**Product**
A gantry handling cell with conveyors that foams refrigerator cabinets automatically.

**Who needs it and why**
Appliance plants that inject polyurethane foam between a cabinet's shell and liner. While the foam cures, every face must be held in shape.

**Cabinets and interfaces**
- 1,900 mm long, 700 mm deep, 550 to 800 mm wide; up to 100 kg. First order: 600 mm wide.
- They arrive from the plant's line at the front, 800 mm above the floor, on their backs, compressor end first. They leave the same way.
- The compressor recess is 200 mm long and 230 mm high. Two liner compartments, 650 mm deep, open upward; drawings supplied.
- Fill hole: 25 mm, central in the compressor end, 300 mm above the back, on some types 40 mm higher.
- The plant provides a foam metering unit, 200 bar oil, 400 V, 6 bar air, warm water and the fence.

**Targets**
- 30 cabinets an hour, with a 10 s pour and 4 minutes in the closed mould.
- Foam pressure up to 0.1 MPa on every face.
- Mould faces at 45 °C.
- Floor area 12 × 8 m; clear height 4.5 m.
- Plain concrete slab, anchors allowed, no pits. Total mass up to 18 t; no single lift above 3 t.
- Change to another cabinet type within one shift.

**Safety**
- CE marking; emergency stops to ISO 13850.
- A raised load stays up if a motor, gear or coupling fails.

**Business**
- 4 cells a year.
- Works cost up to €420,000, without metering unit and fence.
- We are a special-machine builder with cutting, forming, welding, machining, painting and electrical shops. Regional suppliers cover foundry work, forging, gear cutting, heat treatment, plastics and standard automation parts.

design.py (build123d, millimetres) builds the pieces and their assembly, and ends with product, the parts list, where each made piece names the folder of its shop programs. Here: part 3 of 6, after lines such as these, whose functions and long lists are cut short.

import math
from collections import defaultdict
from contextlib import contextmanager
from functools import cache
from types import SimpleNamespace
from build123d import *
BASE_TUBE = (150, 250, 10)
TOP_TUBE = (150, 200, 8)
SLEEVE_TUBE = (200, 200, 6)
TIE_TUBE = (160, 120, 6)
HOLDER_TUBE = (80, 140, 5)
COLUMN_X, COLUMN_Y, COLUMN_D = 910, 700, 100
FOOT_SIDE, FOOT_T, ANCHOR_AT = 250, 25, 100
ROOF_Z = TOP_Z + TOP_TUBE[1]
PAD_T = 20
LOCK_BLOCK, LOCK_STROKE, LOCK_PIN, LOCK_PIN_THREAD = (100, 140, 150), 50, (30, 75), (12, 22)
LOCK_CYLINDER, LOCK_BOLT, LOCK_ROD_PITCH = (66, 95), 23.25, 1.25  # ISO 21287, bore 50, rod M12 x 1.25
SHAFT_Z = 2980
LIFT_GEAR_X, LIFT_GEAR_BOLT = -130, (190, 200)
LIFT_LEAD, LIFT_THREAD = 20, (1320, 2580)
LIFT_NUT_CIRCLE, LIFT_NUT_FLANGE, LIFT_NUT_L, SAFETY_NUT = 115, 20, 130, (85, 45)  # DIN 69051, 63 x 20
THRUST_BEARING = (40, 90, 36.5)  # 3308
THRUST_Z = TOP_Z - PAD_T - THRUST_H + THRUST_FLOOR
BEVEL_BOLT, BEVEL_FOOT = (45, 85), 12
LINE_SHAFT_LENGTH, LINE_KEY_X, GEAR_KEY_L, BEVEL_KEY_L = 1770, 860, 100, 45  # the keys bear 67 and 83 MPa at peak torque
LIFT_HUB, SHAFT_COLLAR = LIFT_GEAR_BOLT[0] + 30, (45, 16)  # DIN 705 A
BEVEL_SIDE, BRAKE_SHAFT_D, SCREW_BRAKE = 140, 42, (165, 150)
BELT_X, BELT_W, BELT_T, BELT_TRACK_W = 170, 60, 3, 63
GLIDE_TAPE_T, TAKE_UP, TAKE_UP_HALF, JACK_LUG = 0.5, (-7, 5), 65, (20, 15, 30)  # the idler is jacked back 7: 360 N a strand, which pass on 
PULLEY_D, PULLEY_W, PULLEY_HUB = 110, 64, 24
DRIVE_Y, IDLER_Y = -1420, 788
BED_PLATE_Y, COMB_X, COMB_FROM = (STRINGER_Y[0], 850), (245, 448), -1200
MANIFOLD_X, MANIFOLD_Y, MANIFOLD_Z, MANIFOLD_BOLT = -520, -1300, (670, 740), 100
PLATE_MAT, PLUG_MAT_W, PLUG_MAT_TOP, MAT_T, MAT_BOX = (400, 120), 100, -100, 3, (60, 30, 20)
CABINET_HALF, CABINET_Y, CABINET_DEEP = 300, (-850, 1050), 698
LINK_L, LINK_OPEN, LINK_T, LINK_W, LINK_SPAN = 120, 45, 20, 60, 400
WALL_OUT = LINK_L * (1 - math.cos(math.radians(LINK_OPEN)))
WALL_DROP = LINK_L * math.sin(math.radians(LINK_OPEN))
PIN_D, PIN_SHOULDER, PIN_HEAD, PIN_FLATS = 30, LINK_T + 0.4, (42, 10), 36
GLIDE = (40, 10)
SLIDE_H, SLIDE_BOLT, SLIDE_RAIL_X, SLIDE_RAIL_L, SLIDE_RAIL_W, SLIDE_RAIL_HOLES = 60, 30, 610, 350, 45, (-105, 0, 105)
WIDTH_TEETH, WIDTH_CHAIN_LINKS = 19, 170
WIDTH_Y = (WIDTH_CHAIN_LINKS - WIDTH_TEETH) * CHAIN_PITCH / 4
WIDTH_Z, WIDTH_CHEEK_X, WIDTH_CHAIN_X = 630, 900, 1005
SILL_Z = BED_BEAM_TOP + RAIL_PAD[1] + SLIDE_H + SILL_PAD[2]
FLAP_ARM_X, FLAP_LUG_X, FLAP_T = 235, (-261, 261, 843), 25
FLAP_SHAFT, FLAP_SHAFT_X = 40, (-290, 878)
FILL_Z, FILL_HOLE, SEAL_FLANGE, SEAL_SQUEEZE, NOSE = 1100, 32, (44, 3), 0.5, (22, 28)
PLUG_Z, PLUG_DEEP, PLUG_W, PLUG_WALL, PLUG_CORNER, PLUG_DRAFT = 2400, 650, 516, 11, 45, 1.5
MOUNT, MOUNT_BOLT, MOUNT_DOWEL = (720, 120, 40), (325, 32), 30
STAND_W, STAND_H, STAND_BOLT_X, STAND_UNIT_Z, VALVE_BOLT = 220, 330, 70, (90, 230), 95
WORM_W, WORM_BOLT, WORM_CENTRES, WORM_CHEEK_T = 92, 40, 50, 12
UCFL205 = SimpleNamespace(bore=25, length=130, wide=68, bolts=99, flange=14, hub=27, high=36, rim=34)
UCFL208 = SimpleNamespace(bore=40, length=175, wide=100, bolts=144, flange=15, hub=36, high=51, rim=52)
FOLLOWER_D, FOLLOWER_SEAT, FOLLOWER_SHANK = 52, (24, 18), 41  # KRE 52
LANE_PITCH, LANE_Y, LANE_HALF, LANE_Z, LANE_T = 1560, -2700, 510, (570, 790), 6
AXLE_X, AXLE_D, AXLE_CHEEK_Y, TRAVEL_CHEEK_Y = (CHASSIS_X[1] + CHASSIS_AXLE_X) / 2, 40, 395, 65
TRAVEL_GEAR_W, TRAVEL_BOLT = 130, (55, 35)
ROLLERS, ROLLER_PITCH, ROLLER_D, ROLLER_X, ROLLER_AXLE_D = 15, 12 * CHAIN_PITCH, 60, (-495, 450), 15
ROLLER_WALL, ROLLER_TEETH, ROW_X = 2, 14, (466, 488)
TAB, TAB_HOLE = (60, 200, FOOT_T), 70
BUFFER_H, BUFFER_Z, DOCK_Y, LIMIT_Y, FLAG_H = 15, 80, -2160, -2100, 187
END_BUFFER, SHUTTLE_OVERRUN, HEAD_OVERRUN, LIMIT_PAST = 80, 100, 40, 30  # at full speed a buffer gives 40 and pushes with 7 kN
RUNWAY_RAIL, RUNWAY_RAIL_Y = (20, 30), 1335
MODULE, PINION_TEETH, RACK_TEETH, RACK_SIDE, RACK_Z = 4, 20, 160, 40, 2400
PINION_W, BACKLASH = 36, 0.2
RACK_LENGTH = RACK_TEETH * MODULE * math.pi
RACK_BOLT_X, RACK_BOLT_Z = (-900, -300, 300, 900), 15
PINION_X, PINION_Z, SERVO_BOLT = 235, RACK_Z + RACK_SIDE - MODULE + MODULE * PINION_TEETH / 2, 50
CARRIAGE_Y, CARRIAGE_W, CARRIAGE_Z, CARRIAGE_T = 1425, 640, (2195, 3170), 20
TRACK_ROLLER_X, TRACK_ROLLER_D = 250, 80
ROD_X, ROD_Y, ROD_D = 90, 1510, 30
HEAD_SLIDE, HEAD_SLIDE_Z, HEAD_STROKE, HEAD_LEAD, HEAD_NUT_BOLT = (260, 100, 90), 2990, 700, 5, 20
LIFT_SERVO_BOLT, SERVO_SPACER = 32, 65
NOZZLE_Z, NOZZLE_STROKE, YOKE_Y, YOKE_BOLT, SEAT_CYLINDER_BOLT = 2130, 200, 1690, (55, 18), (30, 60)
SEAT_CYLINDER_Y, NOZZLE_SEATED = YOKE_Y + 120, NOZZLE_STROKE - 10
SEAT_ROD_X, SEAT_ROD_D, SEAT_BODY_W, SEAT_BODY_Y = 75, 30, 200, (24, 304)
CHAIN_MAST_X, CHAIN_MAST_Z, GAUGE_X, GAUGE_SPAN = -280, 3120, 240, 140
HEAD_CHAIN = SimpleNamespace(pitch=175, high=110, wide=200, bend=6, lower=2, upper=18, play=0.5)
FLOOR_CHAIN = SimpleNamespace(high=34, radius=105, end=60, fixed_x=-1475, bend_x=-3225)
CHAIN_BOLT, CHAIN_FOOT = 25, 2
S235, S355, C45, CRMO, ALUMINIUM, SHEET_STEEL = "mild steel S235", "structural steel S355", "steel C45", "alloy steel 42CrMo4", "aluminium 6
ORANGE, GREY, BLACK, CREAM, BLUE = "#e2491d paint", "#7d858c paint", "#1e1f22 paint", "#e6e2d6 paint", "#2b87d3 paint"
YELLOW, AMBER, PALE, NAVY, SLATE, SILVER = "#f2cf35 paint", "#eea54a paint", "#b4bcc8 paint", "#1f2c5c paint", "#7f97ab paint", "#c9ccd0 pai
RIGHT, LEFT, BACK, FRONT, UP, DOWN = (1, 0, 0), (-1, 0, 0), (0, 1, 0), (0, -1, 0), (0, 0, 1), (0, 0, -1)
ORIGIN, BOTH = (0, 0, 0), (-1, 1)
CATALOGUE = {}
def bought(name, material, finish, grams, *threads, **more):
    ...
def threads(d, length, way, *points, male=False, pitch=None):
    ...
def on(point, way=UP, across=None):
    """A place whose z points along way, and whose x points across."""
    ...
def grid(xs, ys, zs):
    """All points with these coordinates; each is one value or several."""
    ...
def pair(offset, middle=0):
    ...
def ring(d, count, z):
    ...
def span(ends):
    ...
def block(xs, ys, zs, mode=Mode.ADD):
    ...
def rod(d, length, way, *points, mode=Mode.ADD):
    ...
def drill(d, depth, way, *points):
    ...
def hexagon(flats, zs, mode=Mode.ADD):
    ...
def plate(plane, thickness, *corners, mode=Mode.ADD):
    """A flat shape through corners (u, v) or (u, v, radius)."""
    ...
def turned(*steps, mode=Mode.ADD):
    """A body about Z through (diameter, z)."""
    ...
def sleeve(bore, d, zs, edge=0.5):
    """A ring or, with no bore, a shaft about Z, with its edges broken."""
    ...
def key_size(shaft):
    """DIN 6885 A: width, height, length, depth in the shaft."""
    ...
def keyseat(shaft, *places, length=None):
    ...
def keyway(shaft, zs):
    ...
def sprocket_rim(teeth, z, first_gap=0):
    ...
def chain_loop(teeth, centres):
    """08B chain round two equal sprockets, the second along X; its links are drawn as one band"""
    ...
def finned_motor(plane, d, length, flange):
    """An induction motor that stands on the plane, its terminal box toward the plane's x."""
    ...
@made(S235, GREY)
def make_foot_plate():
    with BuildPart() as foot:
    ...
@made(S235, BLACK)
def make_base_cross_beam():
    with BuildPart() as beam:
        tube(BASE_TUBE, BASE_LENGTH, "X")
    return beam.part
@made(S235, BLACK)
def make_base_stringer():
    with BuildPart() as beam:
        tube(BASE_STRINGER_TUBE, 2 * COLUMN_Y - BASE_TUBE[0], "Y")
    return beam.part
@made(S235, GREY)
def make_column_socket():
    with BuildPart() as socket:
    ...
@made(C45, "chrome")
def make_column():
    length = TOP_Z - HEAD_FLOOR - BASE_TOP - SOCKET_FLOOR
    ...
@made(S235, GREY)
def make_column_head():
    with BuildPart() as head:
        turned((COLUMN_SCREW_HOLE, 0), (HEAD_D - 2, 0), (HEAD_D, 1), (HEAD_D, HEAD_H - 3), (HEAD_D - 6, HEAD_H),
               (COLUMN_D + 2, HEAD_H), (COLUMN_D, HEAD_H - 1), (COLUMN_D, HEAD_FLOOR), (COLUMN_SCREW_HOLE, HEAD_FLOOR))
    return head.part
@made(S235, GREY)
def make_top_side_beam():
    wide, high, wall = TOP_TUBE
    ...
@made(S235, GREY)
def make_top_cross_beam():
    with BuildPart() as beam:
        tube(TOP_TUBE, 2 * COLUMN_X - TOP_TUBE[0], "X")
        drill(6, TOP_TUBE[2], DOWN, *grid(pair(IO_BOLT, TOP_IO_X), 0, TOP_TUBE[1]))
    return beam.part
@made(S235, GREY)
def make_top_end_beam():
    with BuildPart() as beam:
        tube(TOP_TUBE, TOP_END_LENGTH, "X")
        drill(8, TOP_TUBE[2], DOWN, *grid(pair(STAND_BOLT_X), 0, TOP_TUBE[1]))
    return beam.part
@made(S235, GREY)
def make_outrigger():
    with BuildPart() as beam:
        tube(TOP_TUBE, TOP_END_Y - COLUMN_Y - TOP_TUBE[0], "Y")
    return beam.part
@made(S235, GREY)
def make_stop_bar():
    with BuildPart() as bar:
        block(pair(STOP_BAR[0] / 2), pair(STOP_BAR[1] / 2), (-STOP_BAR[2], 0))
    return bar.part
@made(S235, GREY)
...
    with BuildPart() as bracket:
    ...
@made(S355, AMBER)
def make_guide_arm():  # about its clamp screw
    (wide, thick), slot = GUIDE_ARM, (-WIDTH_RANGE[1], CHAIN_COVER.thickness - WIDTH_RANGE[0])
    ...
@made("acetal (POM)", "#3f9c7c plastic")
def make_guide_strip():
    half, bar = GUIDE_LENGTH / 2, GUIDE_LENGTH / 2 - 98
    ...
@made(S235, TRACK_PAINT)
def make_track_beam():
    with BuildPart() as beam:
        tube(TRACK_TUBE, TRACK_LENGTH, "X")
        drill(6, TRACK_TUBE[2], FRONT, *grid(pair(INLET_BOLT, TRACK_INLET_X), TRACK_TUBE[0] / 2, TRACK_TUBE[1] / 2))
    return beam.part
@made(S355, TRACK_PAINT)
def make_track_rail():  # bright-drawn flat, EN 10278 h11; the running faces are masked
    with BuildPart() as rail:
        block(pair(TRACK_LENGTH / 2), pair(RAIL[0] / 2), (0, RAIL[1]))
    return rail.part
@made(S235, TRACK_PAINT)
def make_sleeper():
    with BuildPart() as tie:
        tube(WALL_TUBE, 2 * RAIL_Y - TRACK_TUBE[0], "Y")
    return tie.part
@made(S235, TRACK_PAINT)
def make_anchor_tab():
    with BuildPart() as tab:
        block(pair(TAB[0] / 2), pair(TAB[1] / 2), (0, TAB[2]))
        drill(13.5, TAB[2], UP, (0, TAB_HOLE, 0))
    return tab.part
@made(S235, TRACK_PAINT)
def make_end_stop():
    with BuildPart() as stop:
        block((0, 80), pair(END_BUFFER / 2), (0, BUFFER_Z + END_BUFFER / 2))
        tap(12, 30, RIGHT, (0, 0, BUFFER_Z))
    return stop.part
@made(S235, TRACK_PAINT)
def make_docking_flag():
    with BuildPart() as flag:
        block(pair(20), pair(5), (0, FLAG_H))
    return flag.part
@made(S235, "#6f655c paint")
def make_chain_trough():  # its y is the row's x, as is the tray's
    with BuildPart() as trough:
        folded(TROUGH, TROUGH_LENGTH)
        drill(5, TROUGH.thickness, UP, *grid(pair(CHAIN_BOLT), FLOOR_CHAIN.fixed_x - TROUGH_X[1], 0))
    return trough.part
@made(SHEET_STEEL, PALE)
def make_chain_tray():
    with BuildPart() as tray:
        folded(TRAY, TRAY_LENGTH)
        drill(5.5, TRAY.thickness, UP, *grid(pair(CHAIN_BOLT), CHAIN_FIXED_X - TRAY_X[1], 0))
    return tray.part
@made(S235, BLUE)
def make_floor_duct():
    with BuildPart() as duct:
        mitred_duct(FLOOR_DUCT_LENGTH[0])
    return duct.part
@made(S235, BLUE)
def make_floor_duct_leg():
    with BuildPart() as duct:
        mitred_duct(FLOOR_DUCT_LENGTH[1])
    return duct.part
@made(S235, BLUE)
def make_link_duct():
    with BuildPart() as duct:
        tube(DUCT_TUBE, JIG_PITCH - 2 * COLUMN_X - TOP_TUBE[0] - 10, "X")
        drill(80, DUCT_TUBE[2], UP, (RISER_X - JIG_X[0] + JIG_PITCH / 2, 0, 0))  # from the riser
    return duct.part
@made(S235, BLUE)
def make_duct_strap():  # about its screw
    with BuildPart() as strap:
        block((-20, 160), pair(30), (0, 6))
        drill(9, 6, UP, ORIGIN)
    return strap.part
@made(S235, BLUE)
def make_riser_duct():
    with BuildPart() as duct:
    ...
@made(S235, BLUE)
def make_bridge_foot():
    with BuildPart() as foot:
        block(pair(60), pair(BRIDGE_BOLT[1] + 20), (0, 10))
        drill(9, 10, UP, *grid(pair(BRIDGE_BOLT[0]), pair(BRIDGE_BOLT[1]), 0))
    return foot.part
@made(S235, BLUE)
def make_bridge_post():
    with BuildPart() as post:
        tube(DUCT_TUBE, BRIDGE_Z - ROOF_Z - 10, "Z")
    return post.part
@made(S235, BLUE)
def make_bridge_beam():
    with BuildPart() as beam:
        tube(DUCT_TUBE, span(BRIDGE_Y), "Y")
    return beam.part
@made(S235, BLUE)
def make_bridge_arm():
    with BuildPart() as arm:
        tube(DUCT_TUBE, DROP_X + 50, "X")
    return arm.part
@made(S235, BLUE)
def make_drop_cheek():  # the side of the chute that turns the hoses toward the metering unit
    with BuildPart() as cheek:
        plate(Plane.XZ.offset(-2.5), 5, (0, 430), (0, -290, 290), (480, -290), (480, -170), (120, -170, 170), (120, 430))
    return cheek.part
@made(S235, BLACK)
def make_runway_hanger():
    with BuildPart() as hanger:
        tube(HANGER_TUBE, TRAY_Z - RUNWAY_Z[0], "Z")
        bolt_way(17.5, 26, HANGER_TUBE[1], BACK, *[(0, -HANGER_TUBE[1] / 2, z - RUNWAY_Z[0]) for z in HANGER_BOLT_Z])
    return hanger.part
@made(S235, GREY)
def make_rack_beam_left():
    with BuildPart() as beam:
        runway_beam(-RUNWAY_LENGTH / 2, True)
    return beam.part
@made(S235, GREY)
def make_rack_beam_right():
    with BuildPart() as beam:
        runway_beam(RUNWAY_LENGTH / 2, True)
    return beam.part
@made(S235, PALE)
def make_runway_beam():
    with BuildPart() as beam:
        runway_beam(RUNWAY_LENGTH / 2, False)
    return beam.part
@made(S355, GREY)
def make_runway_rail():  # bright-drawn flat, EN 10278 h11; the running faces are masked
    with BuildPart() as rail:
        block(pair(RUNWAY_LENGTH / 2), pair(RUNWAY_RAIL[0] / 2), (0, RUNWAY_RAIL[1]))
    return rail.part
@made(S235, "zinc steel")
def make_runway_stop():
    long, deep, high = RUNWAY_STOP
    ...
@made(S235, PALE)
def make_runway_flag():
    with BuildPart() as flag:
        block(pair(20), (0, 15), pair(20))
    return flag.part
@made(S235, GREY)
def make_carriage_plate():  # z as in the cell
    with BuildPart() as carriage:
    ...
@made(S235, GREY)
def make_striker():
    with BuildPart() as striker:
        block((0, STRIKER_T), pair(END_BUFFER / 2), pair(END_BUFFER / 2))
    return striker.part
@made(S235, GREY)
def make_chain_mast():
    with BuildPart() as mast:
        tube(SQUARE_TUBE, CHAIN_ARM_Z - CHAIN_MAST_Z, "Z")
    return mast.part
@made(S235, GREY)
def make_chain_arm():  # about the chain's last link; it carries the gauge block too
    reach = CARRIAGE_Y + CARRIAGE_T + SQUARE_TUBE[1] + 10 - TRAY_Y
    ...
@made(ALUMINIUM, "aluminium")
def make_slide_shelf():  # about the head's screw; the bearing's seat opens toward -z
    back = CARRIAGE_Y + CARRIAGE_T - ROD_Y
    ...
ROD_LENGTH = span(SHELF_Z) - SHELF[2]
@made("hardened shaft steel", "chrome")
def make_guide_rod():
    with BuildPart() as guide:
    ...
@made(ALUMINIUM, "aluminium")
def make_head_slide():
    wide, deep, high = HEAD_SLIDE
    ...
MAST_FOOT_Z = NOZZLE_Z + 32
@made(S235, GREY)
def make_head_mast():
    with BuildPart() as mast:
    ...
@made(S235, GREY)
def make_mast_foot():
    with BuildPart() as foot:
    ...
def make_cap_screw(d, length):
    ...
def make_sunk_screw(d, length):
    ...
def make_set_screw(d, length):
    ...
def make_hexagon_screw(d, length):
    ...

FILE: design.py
CATALOGUE["Lock nut"] = {"bought": "ISO7040 M5"}
STANDARDS = {make_cap_screw: "ISO4762", make_sunk_screw: "ISO10642", make_set_screw: "ISO4026", make_hexagon_screw: "ISO4017"}


def anchor(d, length):
    """Only what stands above the concrete is drawn"""
    turned((0, -length), (d, -length), (d, 0), (1.85 * d, 0), (1.85 * d, 3), (d, 3), (d, 1.5 * d), (0, 1.5 * d))
    hexagon(1.5 * d, (3, 3 + 0.9 * d))


@bought("wedge anchor M20 x 170 with nut and washer", "steel", "zinc steel", 210)
def make_large_anchor():
    with BuildPart() as stud:
        anchor(20, FOOT_T)
    return stud.part


@bought("wedge anchor M12 x 120 with nut and washer", "steel", "zinc steel", 52)
def make_small_anchor():
    with BuildPart() as stud:
        anchor(12, TAB[2])
    return stud.part


def parallel_key(shaft, length=None):
    wide, high, usual, _ = key_size(shaft)
    with BuildSketch(Plane.YZ) as outline:
        SlotOverall(length or usual, wide, rotation=90)
    extrude(outline.sketch, amount=high)


@bought("feather key 8 x 7, 25 long, round ends", C45, "bright steel", 10)
def make_small_key():
    with BuildPart() as key:
        parallel_key(25)
    return key.part


@bought("feather key 12 x 8, 50 long, round ends", C45, "bright steel", 36)
def make_large_key():
    with BuildPart() as key:
        parallel_key(AXLE_D)
    return key.part


@bought(f"feather key 8 x 7, {GEAR_KEY_L} long, round ends", C45, "bright steel", 43)
def make_gear_key():
    with BuildPart() as key:
        parallel_key(30, GEAR_KEY_L)
    return key.part


@bought(f"feather key 8 x 7, {BEVEL_KEY_L} long, round ends", C45, "bright steel", 19)
def make_bevel_key():
    with BuildPart() as key:
        parallel_key(30, BEVEL_KEY_L)
    return key.part


COLLAR_HOLE = (0, SHAFT_COLLAR[0] / 2, SHAFT_COLLAR[1] / 2)


@bought("set collar, bore 30, outside 45, 16 wide", "steel", "zinc steel", 108, *threads(8, 7.5, FRONT, COLLAR_HOLE))
def make_shaft_collar():  # one at each end of the lift gear's hub locates the line shaft
    with BuildPart() as collar:
        sleeve(30, SHAFT_COLLAR[0], (0, SHAFT_COLLAR[1]))
        drill(8, 10, FRONT, COLLAR_HOLE)
    return collar.part


@bought("grooved pin ISO8740 10 x 80", "steel", "bright steel", 49)
def make_cross_pin():  # it grips by the ridges beside its grooves, which are not drawn
    with BuildPart() as pin:
        sleeve(0, 10, pair(40), 1)
    return pin.part


@bought("hardened dowel pin ISO8734 30 x 70", "steel", "bright steel", 385)
def make_mount_dowel():
    with BuildPart() as pin:
        sleeve(0, MOUNT_DOWEL, pair(35), 2)
    return pin.part

@bought("hardened dowel pin 30 x 70 with a diamond head, shank ground to m6", "steel", "bright steel", 335)
def make_diamond_dowel():  # it bears along x only, so the two dowels' pitch may be 0.3 off
    half = MOUNT_DOWEL / 2
    with BuildPart() as pin:
        sleeve(0, MOUNT_DOWEL, pair(35), 2)
        for s in BOTH:
            plate(Plane.XY, 35, (-half, 2 * s), (0, 13 * s), (half, 2 * s), (half, s * (half + 1)), (-half, s * (half + 1)), mode=Mode.SUBTRACT)
    return pin.part


@bought("shoulder screw ISO7379 16 x 30, M12", "steel", "blackened steel", 98, *threads(12, 18, DOWN, ORIGIN, male=True))
def make_shoulder_screw():
    with BuildPart() as screw:
        turned((0, -18), (12, -18), (12, 0), (15.97, 0), (15.97, 30), (24, 30), (24, 41), (0, 41))
        hexagon(8, (35, 41), Mode.SUBTRACT)
    return screw.part


@bought("rubber buffer 40 x 15, stud M8", "rubber NR", "black rubber", 45, *threads(8, 18, DOWN, ORIGIN, male=True))
def make_buffer():
    with BuildPart() as buffer:
        turned((0, -18), (8, -18), (8, 0), (40, 0), (40, BUFFER_H - 2), (36, BUFFER_H), (0, BUFFER_H))
    return buffer.part


@bought("cellular polyurethane crane buffer 80 x 80, 700 J, stud M12", "foam", "black rubber", 450, *threads(12, 24, DOWN, ORIGIN, male=True))
def make_end_buffer():
    with BuildPart() as buffer:
        turned((0, -24), (12, -24), (12, 0), (END_BUFFER, 0), (END_BUFFER, END_BUFFER - 6), (END_BUFFER - 12, END_BUFFER), (0, END_BUFFER))
    return buffer.part


@bought("acetal glide 40 x 10, stud M8", "acetal (POM)", "black plastic", 25, *threads(8, 18, DOWN, ORIGIN, male=True))
def make_glide():  # the walls are pushed shut through these
    d, high = GLIDE
    with BuildPart() as glide:
        turned((0, -18), (8, -18), (8, 0), (d, 0), (d, high - 2), (d - 4, high), (0, high))
    return glide.part


@bought("button-head grease nipple DIN 3404 M10 x 1, with a feed tube", "steel", "zinc steel", 30, *threads(10, 6, DOWN, ORIGIN, male=True, pitch=1))
def make_grease_nipple():  # it greases the column between the two bushes
    tip = COLUMN_D / 2 + 1 - SLEEVE_TUBE[0] / 2
    with BuildPart() as nipple:
        turned((4, tip), (6, tip), (6, -6), (10, -6), (10, 13), (16, 13), (16, 16), (12, 18), (0, 18), (0, 0), (4, 0))
        hexagon(17, (0, 6))
    return nipple.part


def tube_plug(size):  # it grips by ribs round its skirt, which are not drawn
    wide, high, wall = size
    with BuildSketch() as lid:
        RectangleRounded(wide, high, 2 * wall)
    extrude(lid.sketch, amount=6)
    with BuildSketch() as skirt:
        RectangleRounded(wide - 2 * wall, high - 2 * wall, wall)
        Rectangle(wide - 2 * wall - 8, high - 2 * wall - 8, mode=Mode.SUBTRACT)
    extrude(skirt.sketch, amount=-25)


@bought("tube end plug for tube 200 x 150", "LDPE", "#b8507f plastic", 220)
def make_top_plug():
    with BuildPart() as plug:
        tube_plug(TOP_TUBE)
    return plug.part


@bought("tube end plug for tube 250 x 150", "LDPE", "black plastic", 270)
def make_base_plug():
    with BuildPart() as plug:
        tube_plug(BASE_TUBE)
    return plug.part


@bought("tube end plug for tube 140 x 80", "LDPE", "#e6e2d6 plastic", 95)
def make_holder_plug():
    with BuildPart() as plug:
        tube_plug(HOLDER_TUBE)
    return plug.part


# Bearings and guides

def race(bore, d, zs, at, play=0, mode=Mode.ADD):
    """The turning part of a bearing or gear unit, with its ball track at z = at; with play, the room for it."""
    d, track, half = d + 2 * play, d + 2 * play + 5, 2 + play
    turned((bore, zs[0]), (d, zs[0]), (d, at - half), (track, at - half), (track, at + half), (d, at + half), (d, zs[1]), (bore, zs[1]), mode=mode)


def race_room(d, zs, at, mode=Mode.SUBTRACT):
    race(0, d, zs, at, 0.05, mode)


def flange_housing(size):
    ear, waist = (size.length - size.bolts) / 2, size.wide / 2
    lean = math.asin((waist - ear) / (size.bolts / 2))
    near, far = (waist * math.sin(lean), waist * math.cos(lean)), (size.bolts / 2 + ear * math.sin(lean), ear * math.cos(lean))
    with BuildSketch() as oval:
        with BuildLine():
            for s in BOTH:
                ThreePointArc((-near[0], s * near[1]), (0, s * waist), (near[0], s * near[1]))
                ThreePointArc((s * far[0], -far[1]), (s * size.length / 2, 0), (s * far[0], far[1]))
                for t in BOTH:
                    Line((s * near[0], t * near[1]), (s * far[0], t * far[1]))
        make_face()
    extrude(oval.sketch, amount=size.flange, dir=UP)
    rod(size.wide - 6, size.hub, UP, ORIGIN)
    race_room(size.rim, (0, size.hub), size.flange + 2)
    drill(16, size.flange, UP, *grid(pair(size.bolts / 2), 0, 0))


def flange_insert(size):
    race(size.bore, size.rim, (2, size.high), size.flange + 2)
    drill(6, 8, FRONT, (0, size.rim / 2, size.high - 5))


SMALL_UNIT, LARGE_UNIT = "two-bolt flange ball bearing UCFL 205, bore 25", "two-bolt flange ball bearing UCFL 208, bore 40"


@bought(SMALL_UNIT, "cast iron", SILVER, 535)
def make_small_bearing_housing():
    with BuildPart() as housing:
        flange_housing(UCFL205)
    return housing.part


@bought(SMALL_UNIT, "bearing steel 100Cr6", "bright steel", 86, *threads(6, 4.5, FRONT, (0, 17, 31)))
def make_small_bearing_ring():
    with BuildPart() as insert:
        flange_insert(UCFL205)
    return insert.part


@bought(LARGE_UNIT, "cast iron", BLACK, 1321)
def make_large_bearing_housing():
    with BuildPart() as housing:
        flange_housing(UCFL208)
    return housing.part


@bought(LARGE_UNIT, "bearing steel 100Cr6", "bright steel", 279, *threads(6, 6, FRONT, (0, 26, 46)))
def make_large_bearing_ring():
    with BuildPart() as insert:
        flange_insert(UCFL208)
    return insert.part


THRUST = "double-row angular contact ball bearing 3308-2RS, 40 x 90 x 36.5"


@bought(THRUST, "bearing steel 100Cr6", "bright steel", 600)
def make_thrust_outer_ring():
    with BuildPart() as outer:
        sleeve(0, THRUST_BEARING[1], (0, THRUST_BEARING[2]), 1)
        race_room(60, (0, THRUST_BEARING[2]), 18)
    return outer.part


@bought(THRUST, "bearing steel 100Cr6", "bright steel", 380)
def make_thrust_inner_ring():
    with BuildPart() as inner:
        race(THRUST_BEARING[0], 60, (0, THRUST_BEARING[2]), 18)
    return inner.part


SHELF_BEARING = "sealed deep groove ball bearing 20 x 47 x 14"


@bought(SHELF_BEARING, "bearing steel 100Cr6", "bright steel", 75)
def make_shelf_outer_ring():
    with BuildPart() as outer:
        sleeve(0, 47, (0, 14), 0.3)
        race_room(28.6, (0, 14), 7)
    return outer.part


@bought(SHELF_BEARING, "bearing steel 100Cr6", "bright steel", 35)
def make_shelf_inner_ring():
    with BuildPart() as inner:
        race(20, 28.6, (0, 14), 7)
    return inner.part


BUSH_WALLS = 4 + 0.06  # ISO 3547, with its oversize in an H7 bore


@bought("PTFE-lined plain bush, bore 30, outside 34, 20 long", "mild steel strip with sintered bronze and PTFE lining", "tin-plated steel", 30)
def make_link_bush():
    with BuildPart() as bush:
        turned((PIN_D + 0.06, 0), (PIN_D + BUSH_WALLS, 0), (PIN_D + BUSH_WALLS, LINK_T), (PIN_D + 0.06, LINK_T))
    return bush.part


@bought("PTFE-lined plain bush, bore 30, outside 34, 30 long", "mild steel strip with sintered bronze and PTFE lining", "tin-plated steel", 45)
def make_slide_bush():
    with BuildPart() as bush:
        sleeve(ROD_D + 0.06, ROD_D + BUSH_WALLS, (-30, 0))
    return bush.part


@bought("PTFE-lined plain bush, bore 40, outside 44, 25 long", "mild steel strip with sintered bronze and PTFE lining", "tin-plated steel", 50)
def make_flap_bush():
    with BuildPart() as bush:
        sleeve(FLAP_SHAFT, FLAP_SHAFT + BUSH_WALLS, pair(FLAP_T / 2))
    return bush.part


FOLLOWER = "cam follower KRE 52, sealed needle bearing 52 x 24, eccentric collar 24 that sets it 1 each way, stud M20 x 1.5"


@bought(FOLLOWER, "bearing steel 100Cr6", "blackened steel", 270, *threads(20, FOLLOWER_SHANK - FOLLOWER_SEAT[1], UP, (0, 0, -FOLLOWER_SHANK), male=True, pitch=1.5))
def make_follower_stud():
    with BuildPart() as stud:
        race(0, 36, (0, 27), 13)
        rod(*FOLLOWER_SEAT, DOWN, ORIGIN)
        rod(20, FOLLOWER_SHANK, DOWN, ORIGIN)
        hexagon(10, (21, 27), Mode.SUBTRACT)
    return stud.part


@bought("thin hexagon nut M20 x 1.5", "steel", "zinc steel", 36, *threads(20, 10, DOWN, ORIGIN, pitch=1.5))
def make_follower_nut():
    with BuildPart() as nut:
        hexagon(30, (-10, 0))
        drill(20, 10, DOWN, ORIGIN)
    return nut.part


@bought(FOLLOWER, "bearing steel 100Cr6", "bright steel", 250)
def make_follower_ring():
    with BuildPart() as roller:
        sleeve(0, FOLLOWER_D, (1, 25), 1)
        race_room(36, (1, 25), 13)
    return roller.part


TRACK_ROLLER, ROLLER_REACH = "double-flanged track roller 80, ball bearings, eccentric stud M20", CARRIAGE_Y - RUNWAY_RAIL_Y


@bought(TRACK_ROLLER, C45, "blackened steel", 1100, *threads(20, 20, DOWN, ORIGIN, male=True))
def make_track_roller_stud():
    with BuildPart() as stud:
        race(0, 40, (0, ROLLER_REACH + 20), ROLLER_REACH)
        hexagon(46, (0, 20))
        rod(20, 20, DOWN, ORIGIN)
    return stud.part


@bought(TRACK_ROLLER, C45, "bright steel", 1400)
def make_track_roller_wheel():
    groove = RUNWAY_RAIL[0] / 2 + 0.3
    with BuildPart() as wheel:
        turned(*[(d, ROLLER_REACH + s * z) for s in BOTH for d, z in ((0, 18), (100, 18), (100, groove), (TRACK_ROLLER_D, groove))[::-s]])
        race_room(40, pair(18, ROLLER_REACH), ROLLER_REACH)
    return wheel.part


SLIDE = "profile rail and carriage 45, low, 350 long, 77.6 kN"


def slide_section(length, play, mode):
    half = SLIDE_RAIL_W / 2 + play
    side = [(half, 0), (half, 17), (16 + play, 22), (16 + play, 26), (half, 30), (half, 38 + play)]
    plate(Plane.YZ.offset(-length / 2), length, *side, *[(-y, z) for y, z in side[::-1]], mode=mode)


@bought(SLIDE, "bearing steel 100Cr6", "bright steel", 3650)
def make_width_rail():
    with BuildPart() as rail:
        slide_section(SLIDE_RAIL_L, 0, Mode.ADD)
        drill(14, 38, UP, *grid(SLIDE_RAIL_HOLES, 0, 0))
        drill(20, 17, DOWN, *grid(SLIDE_RAIL_HOLES, 0, 38))
    return rail.part


SLIDE_HOLES = grid(pair(SLIDE_BOLT), pair(SLIDE_BOLT), SLIDE_H)


@bought(SLIDE, "bearing steel 100Cr6", "grey steel", 2200, *threads(10, 17, DOWN, *SLIDE_HOLES))
def make_width_carriage():
    with BuildPart() as carriage:
        block(pair(49), pair(43), (10, SLIDE_H))
        block(pair(70), pair(41), (10, SLIDE_H - 4))
        slide_section(140, 0.1, Mode.SUBTRACT)
        drill(10, 17, DOWN, *SLIDE_HOLES)
    return carriage.part


ROLLER = "conveyor roller 60 x 2 with twin sprocket 08B of 14 teeth, ball bearings 6202-2RS and tapped axle 15"
ROLLER_HALF = LANE_HALF - LANE_T


@bought(ROLLER, "steel", "#e3e5ea paint", 3300)
def make_roller_shell():
    (near, far), end, inside = ROLLER_X, ROLLER_HALF - 6, ROLLER_D - 2 * ROLLER_WALL
    with BuildPart() as shell:
        turned((0, -end), (38, -end), (ROLLER_D, near), (ROLLER_D, far), (38, far + 3), (38, end), (0, end))
        drill(inside, span(ROLLER_X) - 30, UP, (0, 0, near + 15))
        for x in ROW_X:
            sprocket_rim(ROLLER_TEETH, x)
        drill(ROLLER_AXLE_D + 0.1, 2 * end, UP, (0, 0, -end))
    return shell.part


@bought(ROLLER, "steel", "zinc steel", 1400, *threads(8, 18, UP, (0, 0, -ROLLER_HALF)), *threads(8, 18, DOWN, (0, 0, ROLLER_HALF)))
def make_roller_axle():
    with BuildPart() as axle:
        rod(ROLLER_AXLE_D, 2 * ROLLER_HALF, UP, (0, 0, -ROLLER_HALF))
        for s in BOTH:
            rod(22, 5.9, (0, 0, -s), (0, 0, s * ROLLER_HALF))
            drill(8, 18, (0, 0, -s), (0, 0, s * ROLLER_HALF))
    return axle.part


# Screw drives

# The two bevel gearboxes face each other and so turn opposite ways: the left screw has a left-hand thread.
RIGHT_SCREW, LEFT_SCREW = (f"ball screw and nut 63 x 20, {hand} hand, thread 1260 long, 120 kN, with safety nut" for hand in ("right", "left"))
LIFT_ENDS, SHAFT_NUT_THREAD = [z - THRUST_Z for z in LIFT_THREAD], threads(40, 20, UP, (0, 0, 36), male=True, pitch=1.5)


@cache
def lift_screw():
    (low, high), roof, seat = LIFT_ENDS, ROOF_Z - THRUST_Z, THRUST_BEARING[0] + 0.015  # m5
    with BuildPart() as screw:
        turned((0, low), (57, low), (63, low + 3), (63, high), (50, high), (50, 0), (seat, 0), (seat, 35), (40, 36), (40, 56), (36, 58),
               (36, roof - 10), (30, roof - 7), (30, roof + 53), (28, roof + 54), (0, roof + 54))
        block((0, 18), pair(4), (roof + 12, roof + 50))  # key
    return screw.part


@cache
def lift_nut():
    """The bed rests on its flange. The safety nut under the flange runs clear of the screw until the balls fail."""
    d, foot = SAFETY_NUT[0], -LIFT_NUT_FLANGE - SAFETY_NUT[1]
    with BuildPart() as nut:
        turned((63.2, foot), (d, foot), (d, -LIFT_NUT_FLANGE), (135, -LIFT_NUT_FLANGE), (135, 0), (95, 0), (95, LIFT_NUT_L - 1), (93, LIFT_NUT_L), (63.2, LIFT_NUT_L))
        drill(13.5, LIFT_NUT_FLANGE, DOWN, *NUT_BOLTS)
    return nut.part


@bought(RIGHT_SCREW, "bearing steel", "#3a211f paint", 31000, *SHAFT_NUT_THREAD)
def make_right_lift_screw():
    return lift_screw()


@bought(RIGHT_SCREW, "bearing steel", "grey steel", 6500)
def make_right_lift_nut():
    return lift_nut()


@bought(LEFT_SCREW, "bearing steel", "#3a211f paint", 31000, *SHAFT_NUT_THREAD)
def make_left_lift_screw():
    return lift_screw()


@bought(LEFT_SCREW, "bearing steel", "grey steel", 6500)
def make_left_lift_nut():
    return lift_nut()


@bought("self-locking shaft nut M40 x 1.5", "steel", "blackened steel", 150, *threads(40, 14, UP, ORIGIN, pitch=1.5))
def make_shaft_nut():
    with BuildPart() as nut:
        sleeve(40, 58, (0, 14))
        with Locations((0, 0, 7)), PolarLocations(29, 4):
            Box(5, 6, 14, mode=Mode.SUBTRACT)
    return nut.part


WIDTH_SCREW = "lead screw Tr40 x 7, right and left hand, with two bronze nuts in housings"
WIDTH_GEAR_X = -COLUMN_X - TIE_TUBE[0] / 2 - WORM_CHEEK_T
WIDTH_KEYS = (WIDTH_GEAR_X - WORM_W / 2, WIDTH_CHAIN_X - 10)
WIDTH_NUT_HOLES = grid(pair(SLIDE_BOLT), 0, SILL_Z - WIDTH_Z)


@bought(WIDTH_SCREW, C45, "bright steel", 13500)
def make_width_screw():
    with BuildPart() as screw:
        sleeve(0, 25, (WIDTH_GEAR_X - WORM_W - 15, WIDTH_CHAIN_X + 8))
        sleeve(0, 32, pair(420))
        for s in BOTH:
            sleeve(0, 40, pair(200, s * SLIDE_RAIL_X), 2)
        keyseat(25, *WIDTH_KEYS)
    return screw.part


@bought(WIDTH_SCREW, "cast iron and bronze", "bronze", 5000, *threads(16, 28, DOWN, *WIDTH_NUT_HOLES))
def make_width_nut():
    with BuildPart() as nut:
        block(pair(55), pair(25), (0, SILL_Z - WIDTH_Z))
        rod(72, 110, RIGHT, (-55, 0, 0))
        drill(40.3, 110, RIGHT, (-55, 0, 0))
        drill(16, 28, DOWN, *WIDTH_NUT_HOLES)
    return nut.part


HEAD_SCREW = "self-locking trapezoidal screw Tr28 x 5, thread 830 long, with flanged bronze nut"


@bought(HEAD_SCREW, C45, "bright steel", 3700)
def make_head_screw():
    seat = 20 + 0.01  # k5
    with BuildPart() as screw:
        turned((0, -14), (seat, -14), (seat, 0), (28, 0), (28, ROD_LENGTH), (seat, ROD_LENGTH), (seat, ROD_LENGTH + 15), (19, ROD_LENGTH + 16), (19, ROD_LENGTH + 60), (0, ROD_LENGTH + 60))
    return screw.part


@bought(HEAD_SCREW, "phosphor bronze", "bronze", 700)
def make_head_nut():
    with BuildPart() as nut:
        turned((28.2, -70), (40, -70), (40, 0), (70, 0), (70, 12), (28.2, 12))
        drill(6.6, 12, UP, *grid(pair(HEAD_NUT_BOLT), pair(HEAD_NUT_BOLT), 0))
    return nut.part


RACK_SET = "rack and pinion set, module 4: racks 40 x 40 of 160 teeth, pinion of 20 teeth"


@bought(RACK_SET, C45, "blackened steel", 22000)
def make_rack():  # a gap lies at x = 0
    slope, pitch_line = math.tan(math.radians(20)), RACK_SIDE - MODULE
    gap = math.pi * MODULE / 4 + BACKLASH / 2
    with BuildPart() as rack:
        with BuildSketch(Plane.XZ):
            Rectangle(RACK_LENGTH, RACK_SIDE, align=(Align.CENTER, Align.MIN))
            with Locations((0, pitch_line)), GridLocations(math.pi * MODULE, 0, RACK_TEETH + 1, 1):
                Polygon(*[(s * (gap + z * slope), z) for s, z in ((-1, MODULE), (-1, -1.25 * MODULE), (1, -1.25 * MODULE), (1, MODULE))], align=None, mode=Mode.SUBTRACT)
        extrude(amount=-RACK_SIDE)
        drill(9, RACK_SIDE, BACK, *grid(RACK_BOLT_X, 0, RACK_BOLT_Z))
    return rack.part


@bought(RACK_SET, C45, "blackened steel", 1480, *threads(8, 16, FRONT, (0, 28.5, -8)))
def make_pinion():  # a tooth points along x
    pitch = MODULE * PINION_TEETH / 2
    base, root, tip = pitch * math.cos(math.radians(20)), pitch - 1.25 * MODULE, pitch + MODULE

    def flank(r, side, turn):
        roll = math.acos(min(base / r, 1))
        half = (math.pi * MODULE / 2 - BACKLASH) / (2 * pitch) + math.tan(math.radians(20)) - math.radians(20) - math.tan(roll) + roll
        return r * math.cos(turn + side * half), r * math.sin(turn + side * half)

    radii, step = [base + (tip - base) * (k / 5) ** 1.5 for k in range(6)], 2 * math.pi / PINION_TEETH
    with BuildPart() as pinion:
        with BuildSketch():
            with BuildLine():
                for turn in (k * step for k in range(PINION_TEETH)):
                    for side in BOTH:
                        Line(flank(root, side, turn), flank(base, side, turn))
                        Spline(*[flank(r, side, turn) for r in radii])
                    RadiusArc(flank(tip, -1, turn), flank(tip, 1, turn), -tip)
                    RadiusArc(flank(root, 1, turn), flank(root, -1, turn + step), -root)
            make_face()
        extrude(amount=PINION_W)
        rod(57, 16, DOWN, ORIGIN)
        drill(25, PINION_W + 16, UP, (0, 0, -16))
        keyway(25, (-16, PINION_W))
        drill(8, 20, FRONT, (0, 28.5, -8))
    return pinion.part


COUPLING_HOLES = grid(0, 20, pair(16))


@bought("bellows coupling 40 x 50, bores 19, 10 N m", "aluminium", "aluminium", 130, *threads(6, 10.5, FRONT, *COUPLING_HOLES))
def make_servo_coupling():
    with BuildPart() as coupling:
        turned((19, -25), (40, -25), (40, -8), (34, -8), (34, 8), (40, 8), (40, 25), (19, 25))
        drill(6, 12, FRONT, *COUPLING_HOLES)
    return coupling.part


@bought("spacer sleeve 6.4 x 14 x 65", "steel", "zinc steel", 60)
def make_servo_spacer():
    with BuildPart() as spacer:
        sleeve(6.4, 14, (0, SERVO_SPACER))
    return spacer.part


# Geared motors

LIFT_DRIVE = "helical bevel gearbox 4:1 with IEC 132 B5 brake motor 5.5 kW 400 V, 360 rpm, 138 N m, absolute encoder"
LIFT_GEAR_FOOT, LIFT_MOTOR_Z = ROOF_Z + PAD_T - SHAFT_Z, 178
LIFT_MOTOR = (260, 540, 300)


@bought(LIFT_DRIVE, "cast iron", SLATE, 92000)
def make_lift_gear_case():
    x, y = LIFT_GEAR_BOLT
    with BuildPart() as room:
        race_room(55, pair(x + 40), 0, Mode.ADD)
    with BuildPart() as case:
        block(pair(x + 25), pair(y + 25), (LIFT_GEAR_FOOT, LIFT_GEAR_FOOT + 25))
        plate(Plane.XZ.offset(-160), 320, (-x - 25, LIFT_GEAR_FOOT), (x + 25, LIFT_GEAR_FOOT), (x + 25, 160, 80), (60, 350, 70), (-60, 350, 70), (-x - 25, 160, 80))
        rod(190, 45, FRONT, (0, -160, LIFT_MOTOR_Z))  # bearing cover
        drill(130, 20, BACK, (0, -205, LIFT_MOTOR_Z))
        rod(70, 70, FRONT, (0, -160, LIFT_MOTOR_Z))
        rod(16, 8, FRONT, *[(u, -205, LIFT_MOTOR_Z + v) for u, v, _ in ring(160, 6, 0)])
        drill(17.5, 25, UP, *grid(pair(x), pair(y), LIFT_GEAR_FOOT))
        add(Rot(0, 90, 0) * room.part, mode=Mode.SUBTRACT)
    return case.part


@bought(LIFT_DRIVE, "aluminium", SLATE, 58000)
def make_lift_motor():
    with BuildPart() as motor:
        finned_motor(Plane((0, 160, LIFT_MOTOR_Z), RIGHT, BACK), *LIFT_MOTOR)
    return motor.part


@bought(LIFT_DRIVE, C45, "bright steel", 6000)
def make_lift_gear_output():
    zs = pair(LIFT_HUB)
    with BuildPart() as output:
        race(30, 55, zs, 0)
        keyway(30, zs)
    return output.part


# The bed turns each screw back with at most 48 N m, so the two brakes on each screw hold it whatever fails before them.
BEVEL = "bevel gearbox 1:1, size 140, hollow shafts 30, 250 N m, with a double spring-applied brake 2 x 60 N m, 180 V 2 x 50 W, and a speed sensor on its output"


@bought(BEVEL, "cast iron", GREY, 13000)
def make_bevel_case():
    with BuildPart() as room:
        race_room(50, (0, 72), 58, Mode.ADD)
        block(pair(46), pair(46), pair(46))
    with BuildPart() as case:
        block(pair(BEVEL_SIDE / 2), pair(BEVEL_SIDE / 2), (0, BEVEL_SIDE))
        chamfer(case.edges().group_by(Axis.Z)[-1], 4)
        drill(BRAKE_SHAFT_D + 0.1, BEVEL_SIDE, UP, ORIGIN)
        block(pair(BEVEL_BOLT[0] + 14), pair(BEVEL_BOLT[1] + 14), (0, BEVEL_FOOT))
        drill(9, BEVEL_FOOT, UP, *grid(pair(BEVEL_BOLT[0]), pair(BEVEL_BOLT[1]), 0))
        race_room(50, (0, 54), SHAFT_Z - ROOF_Z - 58)
        add(on((0, 0, SHAFT_Z - ROOF_Z), LEFT) * room.part, mode=Mode.SUBTRACT)
    return case.part


@cache
def bevel_wheel():
    """About the tip of its pitch cone."""
    with BuildPart() as wheel:
        race(30, 50, (44, 72), 58)
        turned((30, 24), (47.6, 24), (79.6, 40), (72, 44), (30, 44))
        keyway(30, (24, 72))
    return wheel.part


@bought(BEVEL, C45, "bright steel", 720)
def make_bevel_input():
    return bevel_wheel()


@bought(BEVEL, C45, "bright steel", 1900)
def make_bevel_output():  # its hollow shaft runs on up into the brake
    end = SHAFT_Z - ROOF_Z - BEVEL_SIDE - SCREW_BRAKE[1] + 10
    with BuildPart() as wheel:
        add(bevel_wheel())
        turned((30, end), (BRAKE_SHAFT_D, end), (BRAKE_SHAFT_D, 24), (30, 24))
    return wheel.part


@bought(BEVEL, "steel", BLACK, 12400)
def make_screw_brake():  # two brakes on one shaft; the cap on top holds the speed sensor
    d, high = SCREW_BRAKE
    half = high / 2
    with BuildPart() as brake:
        for z in (0, half):
            turned((0, z), (d, z), (d, z + 11), (d - 12, z + 11), (d - 12, z + 24), (d, z + 24), (d, z + half - 4), (d - 8, z + half), (0, z + half))
        drill(BRAKE_SHAFT_D + 0.1, high - 9, UP, ORIGIN)
        rod(13, 8, UP, *ring(d - 24, 3, high))
        rod(50, 20, UP, (0, 0, high))
    return brake.part


WORM_BOLTS = grid(pair(WORM_BOLT), pair(WORM_BOLT), WORM_W)
WORM_SET_SCREW = threads(6, 7.5, FRONT, (0, 20, WORM_W + 7))


@cache
def worm_case():
    """The hollow shaft lies along z, the face on z = 0; the motor stands toward -y."""
    with BuildPart() as case:
        plate(Plane.XY, WORM_W, (-58, -58, 14), (84, -58, 14), (84, 58, 14), (-58, 58, 14))
        for z in (20, 42, 64):
            block((-58, -52), pair(58), (z, z + 8), Mode.SUBTRACT)  # cooling ribs
        rod(70, 12, FRONT, (WORM_CENTRES, -58, WORM_W / 2))
        rod(105, 10, FRONT, (WORM_CENTRES, -70, WORM_W / 2))  # IEC 71 B14
        race_room(40, (0, WORM_W), WORM_W / 2)
        drill(8.5, WORM_W, DOWN, *WORM_BOLTS)
    return case.part


@cache
def worm_motor():
    with BuildPart() as motor:
        finned_motor(Plane((WORM_CENTRES, -80, WORM_W / 2), UP, FRONT), 138, 270, 105)
    return motor.part


@cache
def worm_output():
    with BuildPart() as output:
        race(25, 40, (1, WORM_W + 14), WORM_W / 2)
        keyway(25, (1, WORM_W + 14))
        drill(6, 10, FRONT, (0, 20, WORM_W + 7))
    return output.part


WORM_DRIVE = "worm gearbox 050, {}:1, with IEC 71 B14 brake motor 0.37 kW 400 V"
BELT_DRIVE, WIDTH_DRIVE, LANE_DRIVE = WORM_DRIVE.format(25) + " and encoder", WORM_DRIVE.format(30), WORM_DRIVE.format(15) + " and encoder"


@bought(BELT_DRIVE, "aluminium", SILVER, 3000)
def make_belt_gear_case():
    return worm_case()


@bought(BELT_DRIVE, "aluminium", NAVY, 8500)
def make_belt_motor():
    return worm_motor()


@bought(BELT_DRIVE, C45, "bright steel", 620, *WORM_SET_SCREW)
def make_belt_gear_output():
    return worm_output()


@bought(WIDTH_DRIVE, "aluminium", SILVER, 3000)
def make_width_gear_case():
    return worm_case()


@bought(WIDTH_DRIVE, "aluminium", NAVY, 8500)
def make_width_motor():
    return worm_motor()


@bought(WIDTH_DRIVE, C45, "bright steel", 620, *WORM_SET_SCREW)
def make_width_gear_output():
    return worm_output()


@bought(LANE_DRIVE, "aluminium", SILVER, 3000)
def make_lane_gear_case():
    return worm_case()


@bought(LANE_DRIVE, "aluminium", NAVY, 8500)
def make_lane_motor():
    return worm_motor()


@bought(LANE_DRIVE, C45, "bright steel", 620, *WORM_SET_SCREW)
def make_lane_gear_output():
    return worm_output()


TRAVEL_DRIVE = "helical bevel gearbox 15:1 with IEC 90 B5 brake motor 1.1 kW 400 V, 95 rpm, 105 N m, encoder"
TRAVEL_BOLTS = grid(pair(TRAVEL_BOLT[0]), pair(TRAVEL_BOLT[1]), 0)
TRAVEL_MOTOR_AT = (-85, 155, TRAVEL_GEAR_W / 2)


@bought(TRAVEL_DRIVE, "cast iron", BLACK, 19000, *threads(10, 24, UP, *TRAVEL_BOLTS))
def make_travel_gear_case():
    with BuildPart() as case:
        plate(Plane.XY, TRAVEL_GEAR_W, (-85, -65, 20), (85, -65, 20), (85, 120, 40), (20, 225, 30), (-85, 225))
        race_room(60, (0, TRAVEL_GEAR_W), 20)
        drill(10, 24, UP, *TRAVEL_BOLTS)
    return case.part


@bought(TRAVEL_DRIVE, "aluminium", NAVY, 19000)
def make_travel_motor():
    with BuildPart() as motor:
        finned_motor(Plane(TRAVEL_MOTOR_AT, UP, LEFT), 176, 380, 200)
    return motor.part


@bought(TRAVEL_DRIVE, C45, "bright steel", 1560)
def make_travel_gear_output():
    with BuildPart() as output:
        race(AXLE_D, 60, (1, TRAVEL_GEAR_W), 20)
        keyway(AXLE_D, (1, TRAVEL_GEAR_W))
    return output.part


def servo_body(side, bolt, zs):
    """A flange on z = 0 with its four holes, and the motor with its plugs below it."""
    block(pair(bolt + 10), pair(bolt + 10), (-10, 0))
    rod(2 * bolt + 6, -zs[1], DOWN, ORIGIN)
    half, cut = side / 2, side / 2 - 22
    plate(Plane.XY.offset(zs[0]), span(zs), (half, -cut), (half, cut), (cut, half), (-cut, half), (-half, cut), (-half, -cut), (-cut, -half), (cut, -half))
    rod(26, 30, LEFT, (-half, 0, zs[0] + 25), (-half, 0, zs[0] + 70))
    drill(9 if bolt > 40 else 6.6, 10, DOWN, *grid(pair(bolt), pair(bolt), 0))


HEAD_DRIVE = "servo motor 1 kW 400 V with built-in drive, brake, absolute encoder and planetary gearbox 12:1, 36 N m"
HEAD_LIFT_DRIVE = "servo motor 0.75 kW 400 V with built-in drive, brake and absolute encoder, 2.4 N m"


@bought(HEAD_DRIVE, "aluminium", BLACK, 11500)
def make_travel_servo():
    with BuildPart() as servo:
        servo_body(100, SERVO_BOLT, (-330, -120))
        rod(94.5, 10, UP, ORIGIN)
        race_room(35, (-40.1, 10), -20)
    return servo.part


@bought(HEAD_DRIVE, C45, "bright steel", 700)
def make_travel_servo_shaft():
    with BuildPart() as shaft:
        race(0, 35, (-40, 21), -20)
        sleeve(0, 25, (0, 72))
        block((0, 15.5), pair(4), (30, 68))  # key
    return shaft.part


@bought(HEAD_LIFT_DRIVE, "aluminium", BLACK, 3500)
def make_lift_servo():
    with BuildPart() as servo:
        servo_body(76, LIFT_SERVO_BOLT, (-190, -25))
        race_room(19, (-40.1, 0), -20)
    return servo.part


@bought(HEAD_LIFT_DRIVE, C45, "bright steel", 165)
def make_lift_servo_shaft():
    with BuildPart() as shaft:
        race(0, 19, (-40, 32), -20)
    return shaft.part


ENCODER = "absolute multiturn encoder 24 V, hollow shaft 25"


@bought(ENCODER, "aluminium", BLACK, 550)
def make_encoder_case():
    with BuildPart() as case:
        block(pair(WORM_BOLT + 10), pair(WORM_BOLT + 10), (0, 6))
        rod(85, 22, UP, ORIGIN)
        race_room(36, (0, 22), 11)
        drill(9, 6, UP, *grid(pair(WORM_BOLT), pair(WORM_BOLT), 0)[::3])
    return case.part


@bought(ENCODER, "stainless steel 304", "bright steel", 120, *threads(6, 5.5, FRONT, (0, 18, 27)))
def make_encoder_shaft():
    with BuildPart() as shaft:
        race(25, 36, (1, 32), 11)
        drill(6, 8, FRONT, (0, 18, 27))
    return shaft.part


# Chains, belts and springs

def hub_sprocket(teeth, hub):
    sprocket_rim(teeth, 0, 180 / teeth)  # the keyway lies under a tooth
    rod(hub, 24.4, UP, ORIGIN)
    drill(25, 28, UP, (0, 0, -3.6))
    keyway(25, (-3.6, 24.4))
    drill(6, hub / 2, BACK, (0, -hub / 2, 17))


@bought("sprocket 08B-1, 19 teeth, bore 25, keyway 8", C45, "steel", 590, *threads(6, 17.5, BACK, (0, -30, 17)))
def make_width_sprocket():
    with BuildPart() as sprocket:
        hub_sprocket(WIDTH_TEETH, 60)
    return sprocket.part


@bought("sprocket 08B-1, 14 teeth, bore 25, keyway 8", C45, "steel", 240, *threads(6, 8, BACK, (0, -20.5, 17)))
def make_lane_sprocket():
    with BuildPart() as sprocket:
        hub_sprocket(ROLLER_TEETH, 41)
    return sprocket.part


@bought(f"roller chain 08B-1, simplex, {WIDTH_CHAIN_LINKS} pitches", "steel", "grey steel", 1510)
def make_width_chain():
    with BuildPart() as chain:
        chain_loop(WIDTH_TEETH, 2 * WIDTH_Y)
    return chain.part


@bought("roller chain 08B-1, simplex, 38 pitches", "steel", "grey steel", 338)
def make_roller_chain():
    with BuildPart() as chain:
        chain_loop(ROLLER_TEETH, ROLLER_PITCH)
    return chain.part


@bought("flat conveyor belt 60 x 3, three polyester plies, 20 N/mm at 1%, polyurethane top, bare fabric back, spliced in place", "TPU", "dark grey rubber", 1030)
def make_conveyor_belt():
    with BuildPart() as belt:
        with BuildSketch(Plane.YZ):
            SlotCenterToCenter(IDLER_Y - DRIVE_Y, PULLEY_D + 2 * BELT_T)
            SlotCenterToCenter(IDLER_Y - DRIVE_Y, PULLEY_D, mode=Mode.SUBTRACT)
        extrude(amount=BELT_W / 2, both=True)
    return belt.part


@bought("self-adhesive UHMW-PE glide tape 60 x 0.5", "UHMW-PE on acrylic adhesive", "white plastic", 60)
def make_glide_tape():  # with 100 kg the belts drag 200 N on it, 12 N m
    with BuildPart() as tape:
        block(pair(BELT_W / 2), (BED_PLATE_Y[0], IDLER_Y - PULLEY_D / 2), (0, GLIDE_TAPE_T))
    return tape.part


SPRING_REACH = Vector(WALL_OUT - LINK_L, 0, LINK_SPAN + WALL_DROP)


@bought("gas spring 14/28 with wide eyes and filling valve, 2500 N, stroke 200, 500 long when free", "steel", BLACK, 780)
def make_gas_spring():  # fitted empty and charged in place; vented before it is taken out
    length = SPRING_REACH.length
    with BuildPart() as spring:
        rod(14, length, UP, ORIGIN)
        rod(28, 270, DOWN, (0, 0, length - 32))
        rod(28, 29, BACK, *grid(0, -14.5, (0, length)))
        drill(16.1, 29, BACK, *grid(0, -14.5, (0, length)))
    return spring.part


def chain_link(chain, bars):
    """From its eyes at the origin to its pins one pitch along x; +z is the outside of the bend."""
    pitch, radius, half, cheek = chain.pitch, chain.high / 2, chain.wide / 2, chain.high / 10
    web = (radius + 1, pitch - radius - 1)
    for s in BOTH:
        inward = (0, -s, 0)
        rod(chain.high, cheek, inward, (0, s * half, 0), (pitch, s * (half - cheek - 0.3), 0))
        block((0, web[1]), (s * half, s * (half - cheek)), pair(radius))
        block((web[0], pitch), (s * (half - cheek - 0.3), s * (half - 2 * cheek - 0.3)), pair(radius))
        block(web, (s * half, s * (half - 2 * cheek)), pair(radius))
        drill(0.8 * radius + 0.3, cheek, inward, (0, s * half, 0))
        rod(0.8 * radius, cheek + 0.3, inward, (pitch, s * half, 0))
    for s in bars:
        block(web, pair(half), (s * radius, s * (radius - 7)))
    if len(bars) == 1:
        block(web, pair(half), (radius, radius + CHAIN_FOOT))
        drill(5.5, 7 + CHAIN_FOOT, UP, *grid(pitch / 2, pair(CHAIN_BOLT), radius - 7))


CABLE_CHAIN = "cable chain 110 x 200, pitch 175, radius 330"


@bought(CABLE_CHAIN, "PA6-GF30", "black plastic", 750)
def make_head_chain_link():
    with BuildPart() as link:
        chain_link(HEAD_CHAIN, BOTH)
    return link.part


@bought(CABLE_CHAIN, "PA6-GF30", "black plastic", 720)
def make_head_chain_end():
    with BuildPart() as link:
        chain_link(HEAD_CHAIN, [1])
    return link.part


@bought("end bracket with strain relief for a closed cable chain 34 x 102", "PA6-GF30", "black plastic", 280)
def make_floor_chain_end():
    with BuildPart() as bracket:
        block(pair(FLOOR_CHAIN.end / 2), pair(1.5 * FLOOR_CHAIN.high + 4), (0, FLOOR_CHAIN.high + 3))
        drill(5.5, FLOOR_CHAIN.high + 3, UP, *grid(0, pair(CHAIN_BOLT), 0))
        drill(18, FLOOR_CHAIN.end, RIGHT, (-FLOOR_CHAIN.end / 2, 0, (FLOOR_CHAIN.high + 3) / 2))
    return bracket.part


# Air, water and foam

LOCK_DRIVE = "compact air cylinder ISO 21287 50 x 50 with two reed switches, 1178 N at 6 bar"


@bought(LOCK_DRIVE, "aluminium", "#3b3d42 paint", 750)
def make_lock_cylinder():
    side, length = LOCK_CYLINDER
    with BuildPart() as body:
        block(pair(side / 2), pair(side / 2), (-length, 0))
        chamfer(body.edges().filter_by(Axis.Z), 4)
        drill(50, LOCK_STROKE + 12.4, DOWN, (0, 0, -17.8))
        drill(16.1, 18, DOWN, ORIGIN)
        drill(6.6, length, DOWN, *[(s * LOCK_BOLT, -s * LOCK_BOLT, 0) for s in BOTH])
    return body.part


@bought(LOCK_DRIVE, "stainless steel 304", "chrome", 190, *threads(12, 16, UP, (0, 0, 8), male=True, pitch=LOCK_ROD_PITCH))
def make_lock_rod():
    with BuildPart() as piston:
        turned((0, -30 - LOCK_STROKE), (49.9, -30 - LOCK_STROKE), (49.9, -18 - LOCK_STROKE), (16, -18 - LOCK_STROKE), (16, 8), (12, 8), (12, 24), (0, 24))
    return piston.part


SEAT_DRIVE = "guided air cylinder 32 x 200, two 30 mm rods in four ball bushes, 400 N m, with two reed switches, 483 N at 6 bar"
SEAT_HOLES = grid(pair(SEAT_CYLINDER_BOLT[0]), pair(SEAT_CYLINDER_BOLT[1], SEAT_CYLINDER_Y - YOKE_Y), MAST_FOOT_Z - NOZZLE_Z)
YOKE_HOLES = grid(pair(YOKE_BOLT[0]), 0, pair(YOKE_BOLT[1]))


@bought(SEAT_DRIVE, "aluminium", "aluminium", 7400, *threads(8, 18, DOWN, *SEAT_HOLES))
def make_seat_cylinder():
    with BuildPart() as body:
        block(pair(SEAT_BODY_W / 2), SEAT_BODY_Y, pair(MAST_FOOT_Z - NOZZLE_Z))
        drill(20.1, span(SEAT_BODY_Y) - 5, BACK, (0, SEAT_BODY_Y[0], 0))
        drill(SEAT_ROD_D + 0.1, span(SEAT_BODY_Y), BACK, *grid(pair(SEAT_ROD_X), SEAT_BODY_Y[0], 0))
        drill(8, 18, DOWN, *SEAT_HOLES)
    return body.part


@bought(SEAT_DRIVE, "steel", "chrome", 7800, *threads(8, 20, BACK, *YOKE_HOLES))
def make_seat_yoke():  # the guide rods stay in all four bushes over the whole stroke
    with BuildPart() as yoke:
        block(pair(SEAT_BODY_W / 2 - 5), (0, 20), pair(29))
        rod(20, SEAT_BODY_Y[1] - 5.2, BACK, ORIGIN)
        rod(SEAT_ROD_D, SEAT_BODY_Y[1] + NOZZLE_STROKE, BACK, *grid(pair(SEAT_ROD_X), 0, 0))
        drill(8, 20, BACK, *YOKE_HOLES)
    return yoke.part


NOZZLE_REACH = YOKE_Y - NOZZLE_SEATED - CABINET_Y[1] - FLAP_FACE.thickness - SEAL_FLANGE[1] + SEAL_SQUEEZE


@bought("L-shaped high-pressure mixing head, outlet 16, hydraulic pistons with built-on 24 V valves, 200 bar", "steel", "bright steel", 14500)
def make_mixing_head():  # seated, its shoulder presses on the nozzle seal and its nose stands 15.5 inside the cabinet
    nose, tip = NOSE[0], NOZZLE_REACH + NOSE[1]
    with BuildPart() as head:
        block(pair(70), pair(29), (0, 15))
        turned((0, 0), (58, 0), (58, 170), (40, 170), (40, NOZZLE_REACH), (nose, NOZZLE_REACH), (nose, tip - 6), (nose - 4, tip), (0, tip))  # cleaning piston and outlet
        block(pair(45), pair(45), (190, 280))
        rod(58, 130, FRONT, (0, -45, 235))  # control piston
        rod(32, 170, RIGHT, (-85, -15, 235))  # injectors
        drill(16, 100, DOWN, (0, 0, tip))
        drill(9, 15, UP, *grid(pair(YOKE_BOLT[0]), pair(YOKE_BOLT[1]), 0))
    return head.part


@bought("silicone grommet for a 32 hole in 10 plate, bore 22", "silicone", "red rubber", 10)
def make_nozzle_seal():  # its bead seals on the cabinet round the fill hole, and its bore wipes the nose
    (flange, thick), face = SEAL_FLANGE, -FLAP_FACE.thickness
    with BuildPart() as seal:
        turned((NOSE[0], face - 1.3), (FILL_HOLE - 1, face - 1.3), (FILL_HOLE + 1.5, face), (FILL_HOLE, face), (FILL_HOLE, 0), (flange, 0), (flange, thick),
               (NOSE[0] + 4, thick), (NOSE[0], 0))
    return seal.part


def mat_box(z):
    """It holds the thermostat and the thermal fuse; the supply loops through its two plugs."""
    block(pair(MAT_BOX[0] / 2), pair(MAT_BOX[1] / 2), (z, z + MAT_BOX[2]))


HEATING_MAT = "self-adhesive foil heating mat {} x {}, 400 V 400 W, earthed, with Pt100, thermostat and thermal fuse"


@bought(HEATING_MAT.format(*PLATE_MAT), "aluminium", "aluminium", 260)
def make_plate_heater():
    with BuildPart() as mat:
        block(pair(PLATE_MAT[0] / 2), pair(PLATE_MAT[1] / 2), (0, MAT_T))
        mat_box(0)
    return mat.part


@bought(HEATING_MAT.format(1500, PLUG_MAT_W), "aluminium", "aluminium", 700)
def make_plug_heater():  # it lies across a plug's floor and up both its walls
    slope, high = math.tan(math.radians(PLUG_DRAFT)), PLUG_DEEP - PLUG_WALL + PLUG_MAT_TOP
    top = PLUG_W / 2 - PLUG_WALL + PLUG_MAT_TOP * slope
    side = [(top - high * slope, 0, 20), (top, high), (top - MAT_T, high), (top - MAT_T - high * slope, MAT_T, 20 - MAT_T)]
    with BuildPart() as mat:
        plate(Plane.XZ.offset(-PLUG_MAT_W / 2), PLUG_MAT_W, *side, *[(-x, *rest) for x, *rest in side[::-1]])
        mat_box(0)
    return mat.part

@bought("hose manifold with two pressure gauges 100 mm, 250 bar", "steel", "#4a4d52 paint", 7500)
def make_gauge_block():
    with BuildPart() as manifold:
        block(pair(170), pair(30), (0, 35))
        rod(18, 20, UP, *grid(pair(GAUGE_SPAN), 0, 35))
        rod(100, 44, BACK, *grid(pair(GAUGE_SPAN), -22, 95))
        drill(86, 4, BACK, *grid(pair(GAUGE_SPAN), -22, 95))
        drill(9, 35, UP, *grid(pair(60), 0, 0))
    return manifold.part


@bought("water manifold G1 with four self-sealing G1/2 couplings, 10 bar", "brass CW617N", "brass", 2300)
def make_water_manifold():
    ports = grid((-66, -22, 22, 66), 0, 45)
    with BuildPart() as manifold:
        block(pair(MANIFOLD_BOLT + 15), pair(22), (0, 45))
        rod(26, 35, UP, *ports)
        drill(30, 176, RIGHT, (-88, 0, 22))  # the inlet at its end is not drawn
        drill(12, 58, DOWN, *[(x, y, 80) for x, y, _ in ports])
        drill(9, 45, UP, *grid(pair(MANIFOLD_BOLT), 0, 0))
    return manifold.part


def ears(bolt, high, hole=6.6):
    block(pair(bolt + 10), pair(high / 2), (0, 6))
    drill(hole, 6, UP, *grid(pair(bolt), 0, 0))


@bought("valve terminal, four 5/2 solenoid valves 24 V", "aluminium", "#2b2d31 paint", 1900)
def make_valve_terminal():
    with BuildPart() as valves:
        ears(VALVE_BOLT, 70)
        block(pair(80), pair(50), (0, 35))
        for x in (-57, -19, 19, 57):
            block(pair(15, x), (-45, 60), (35, 75))
    return valves.part
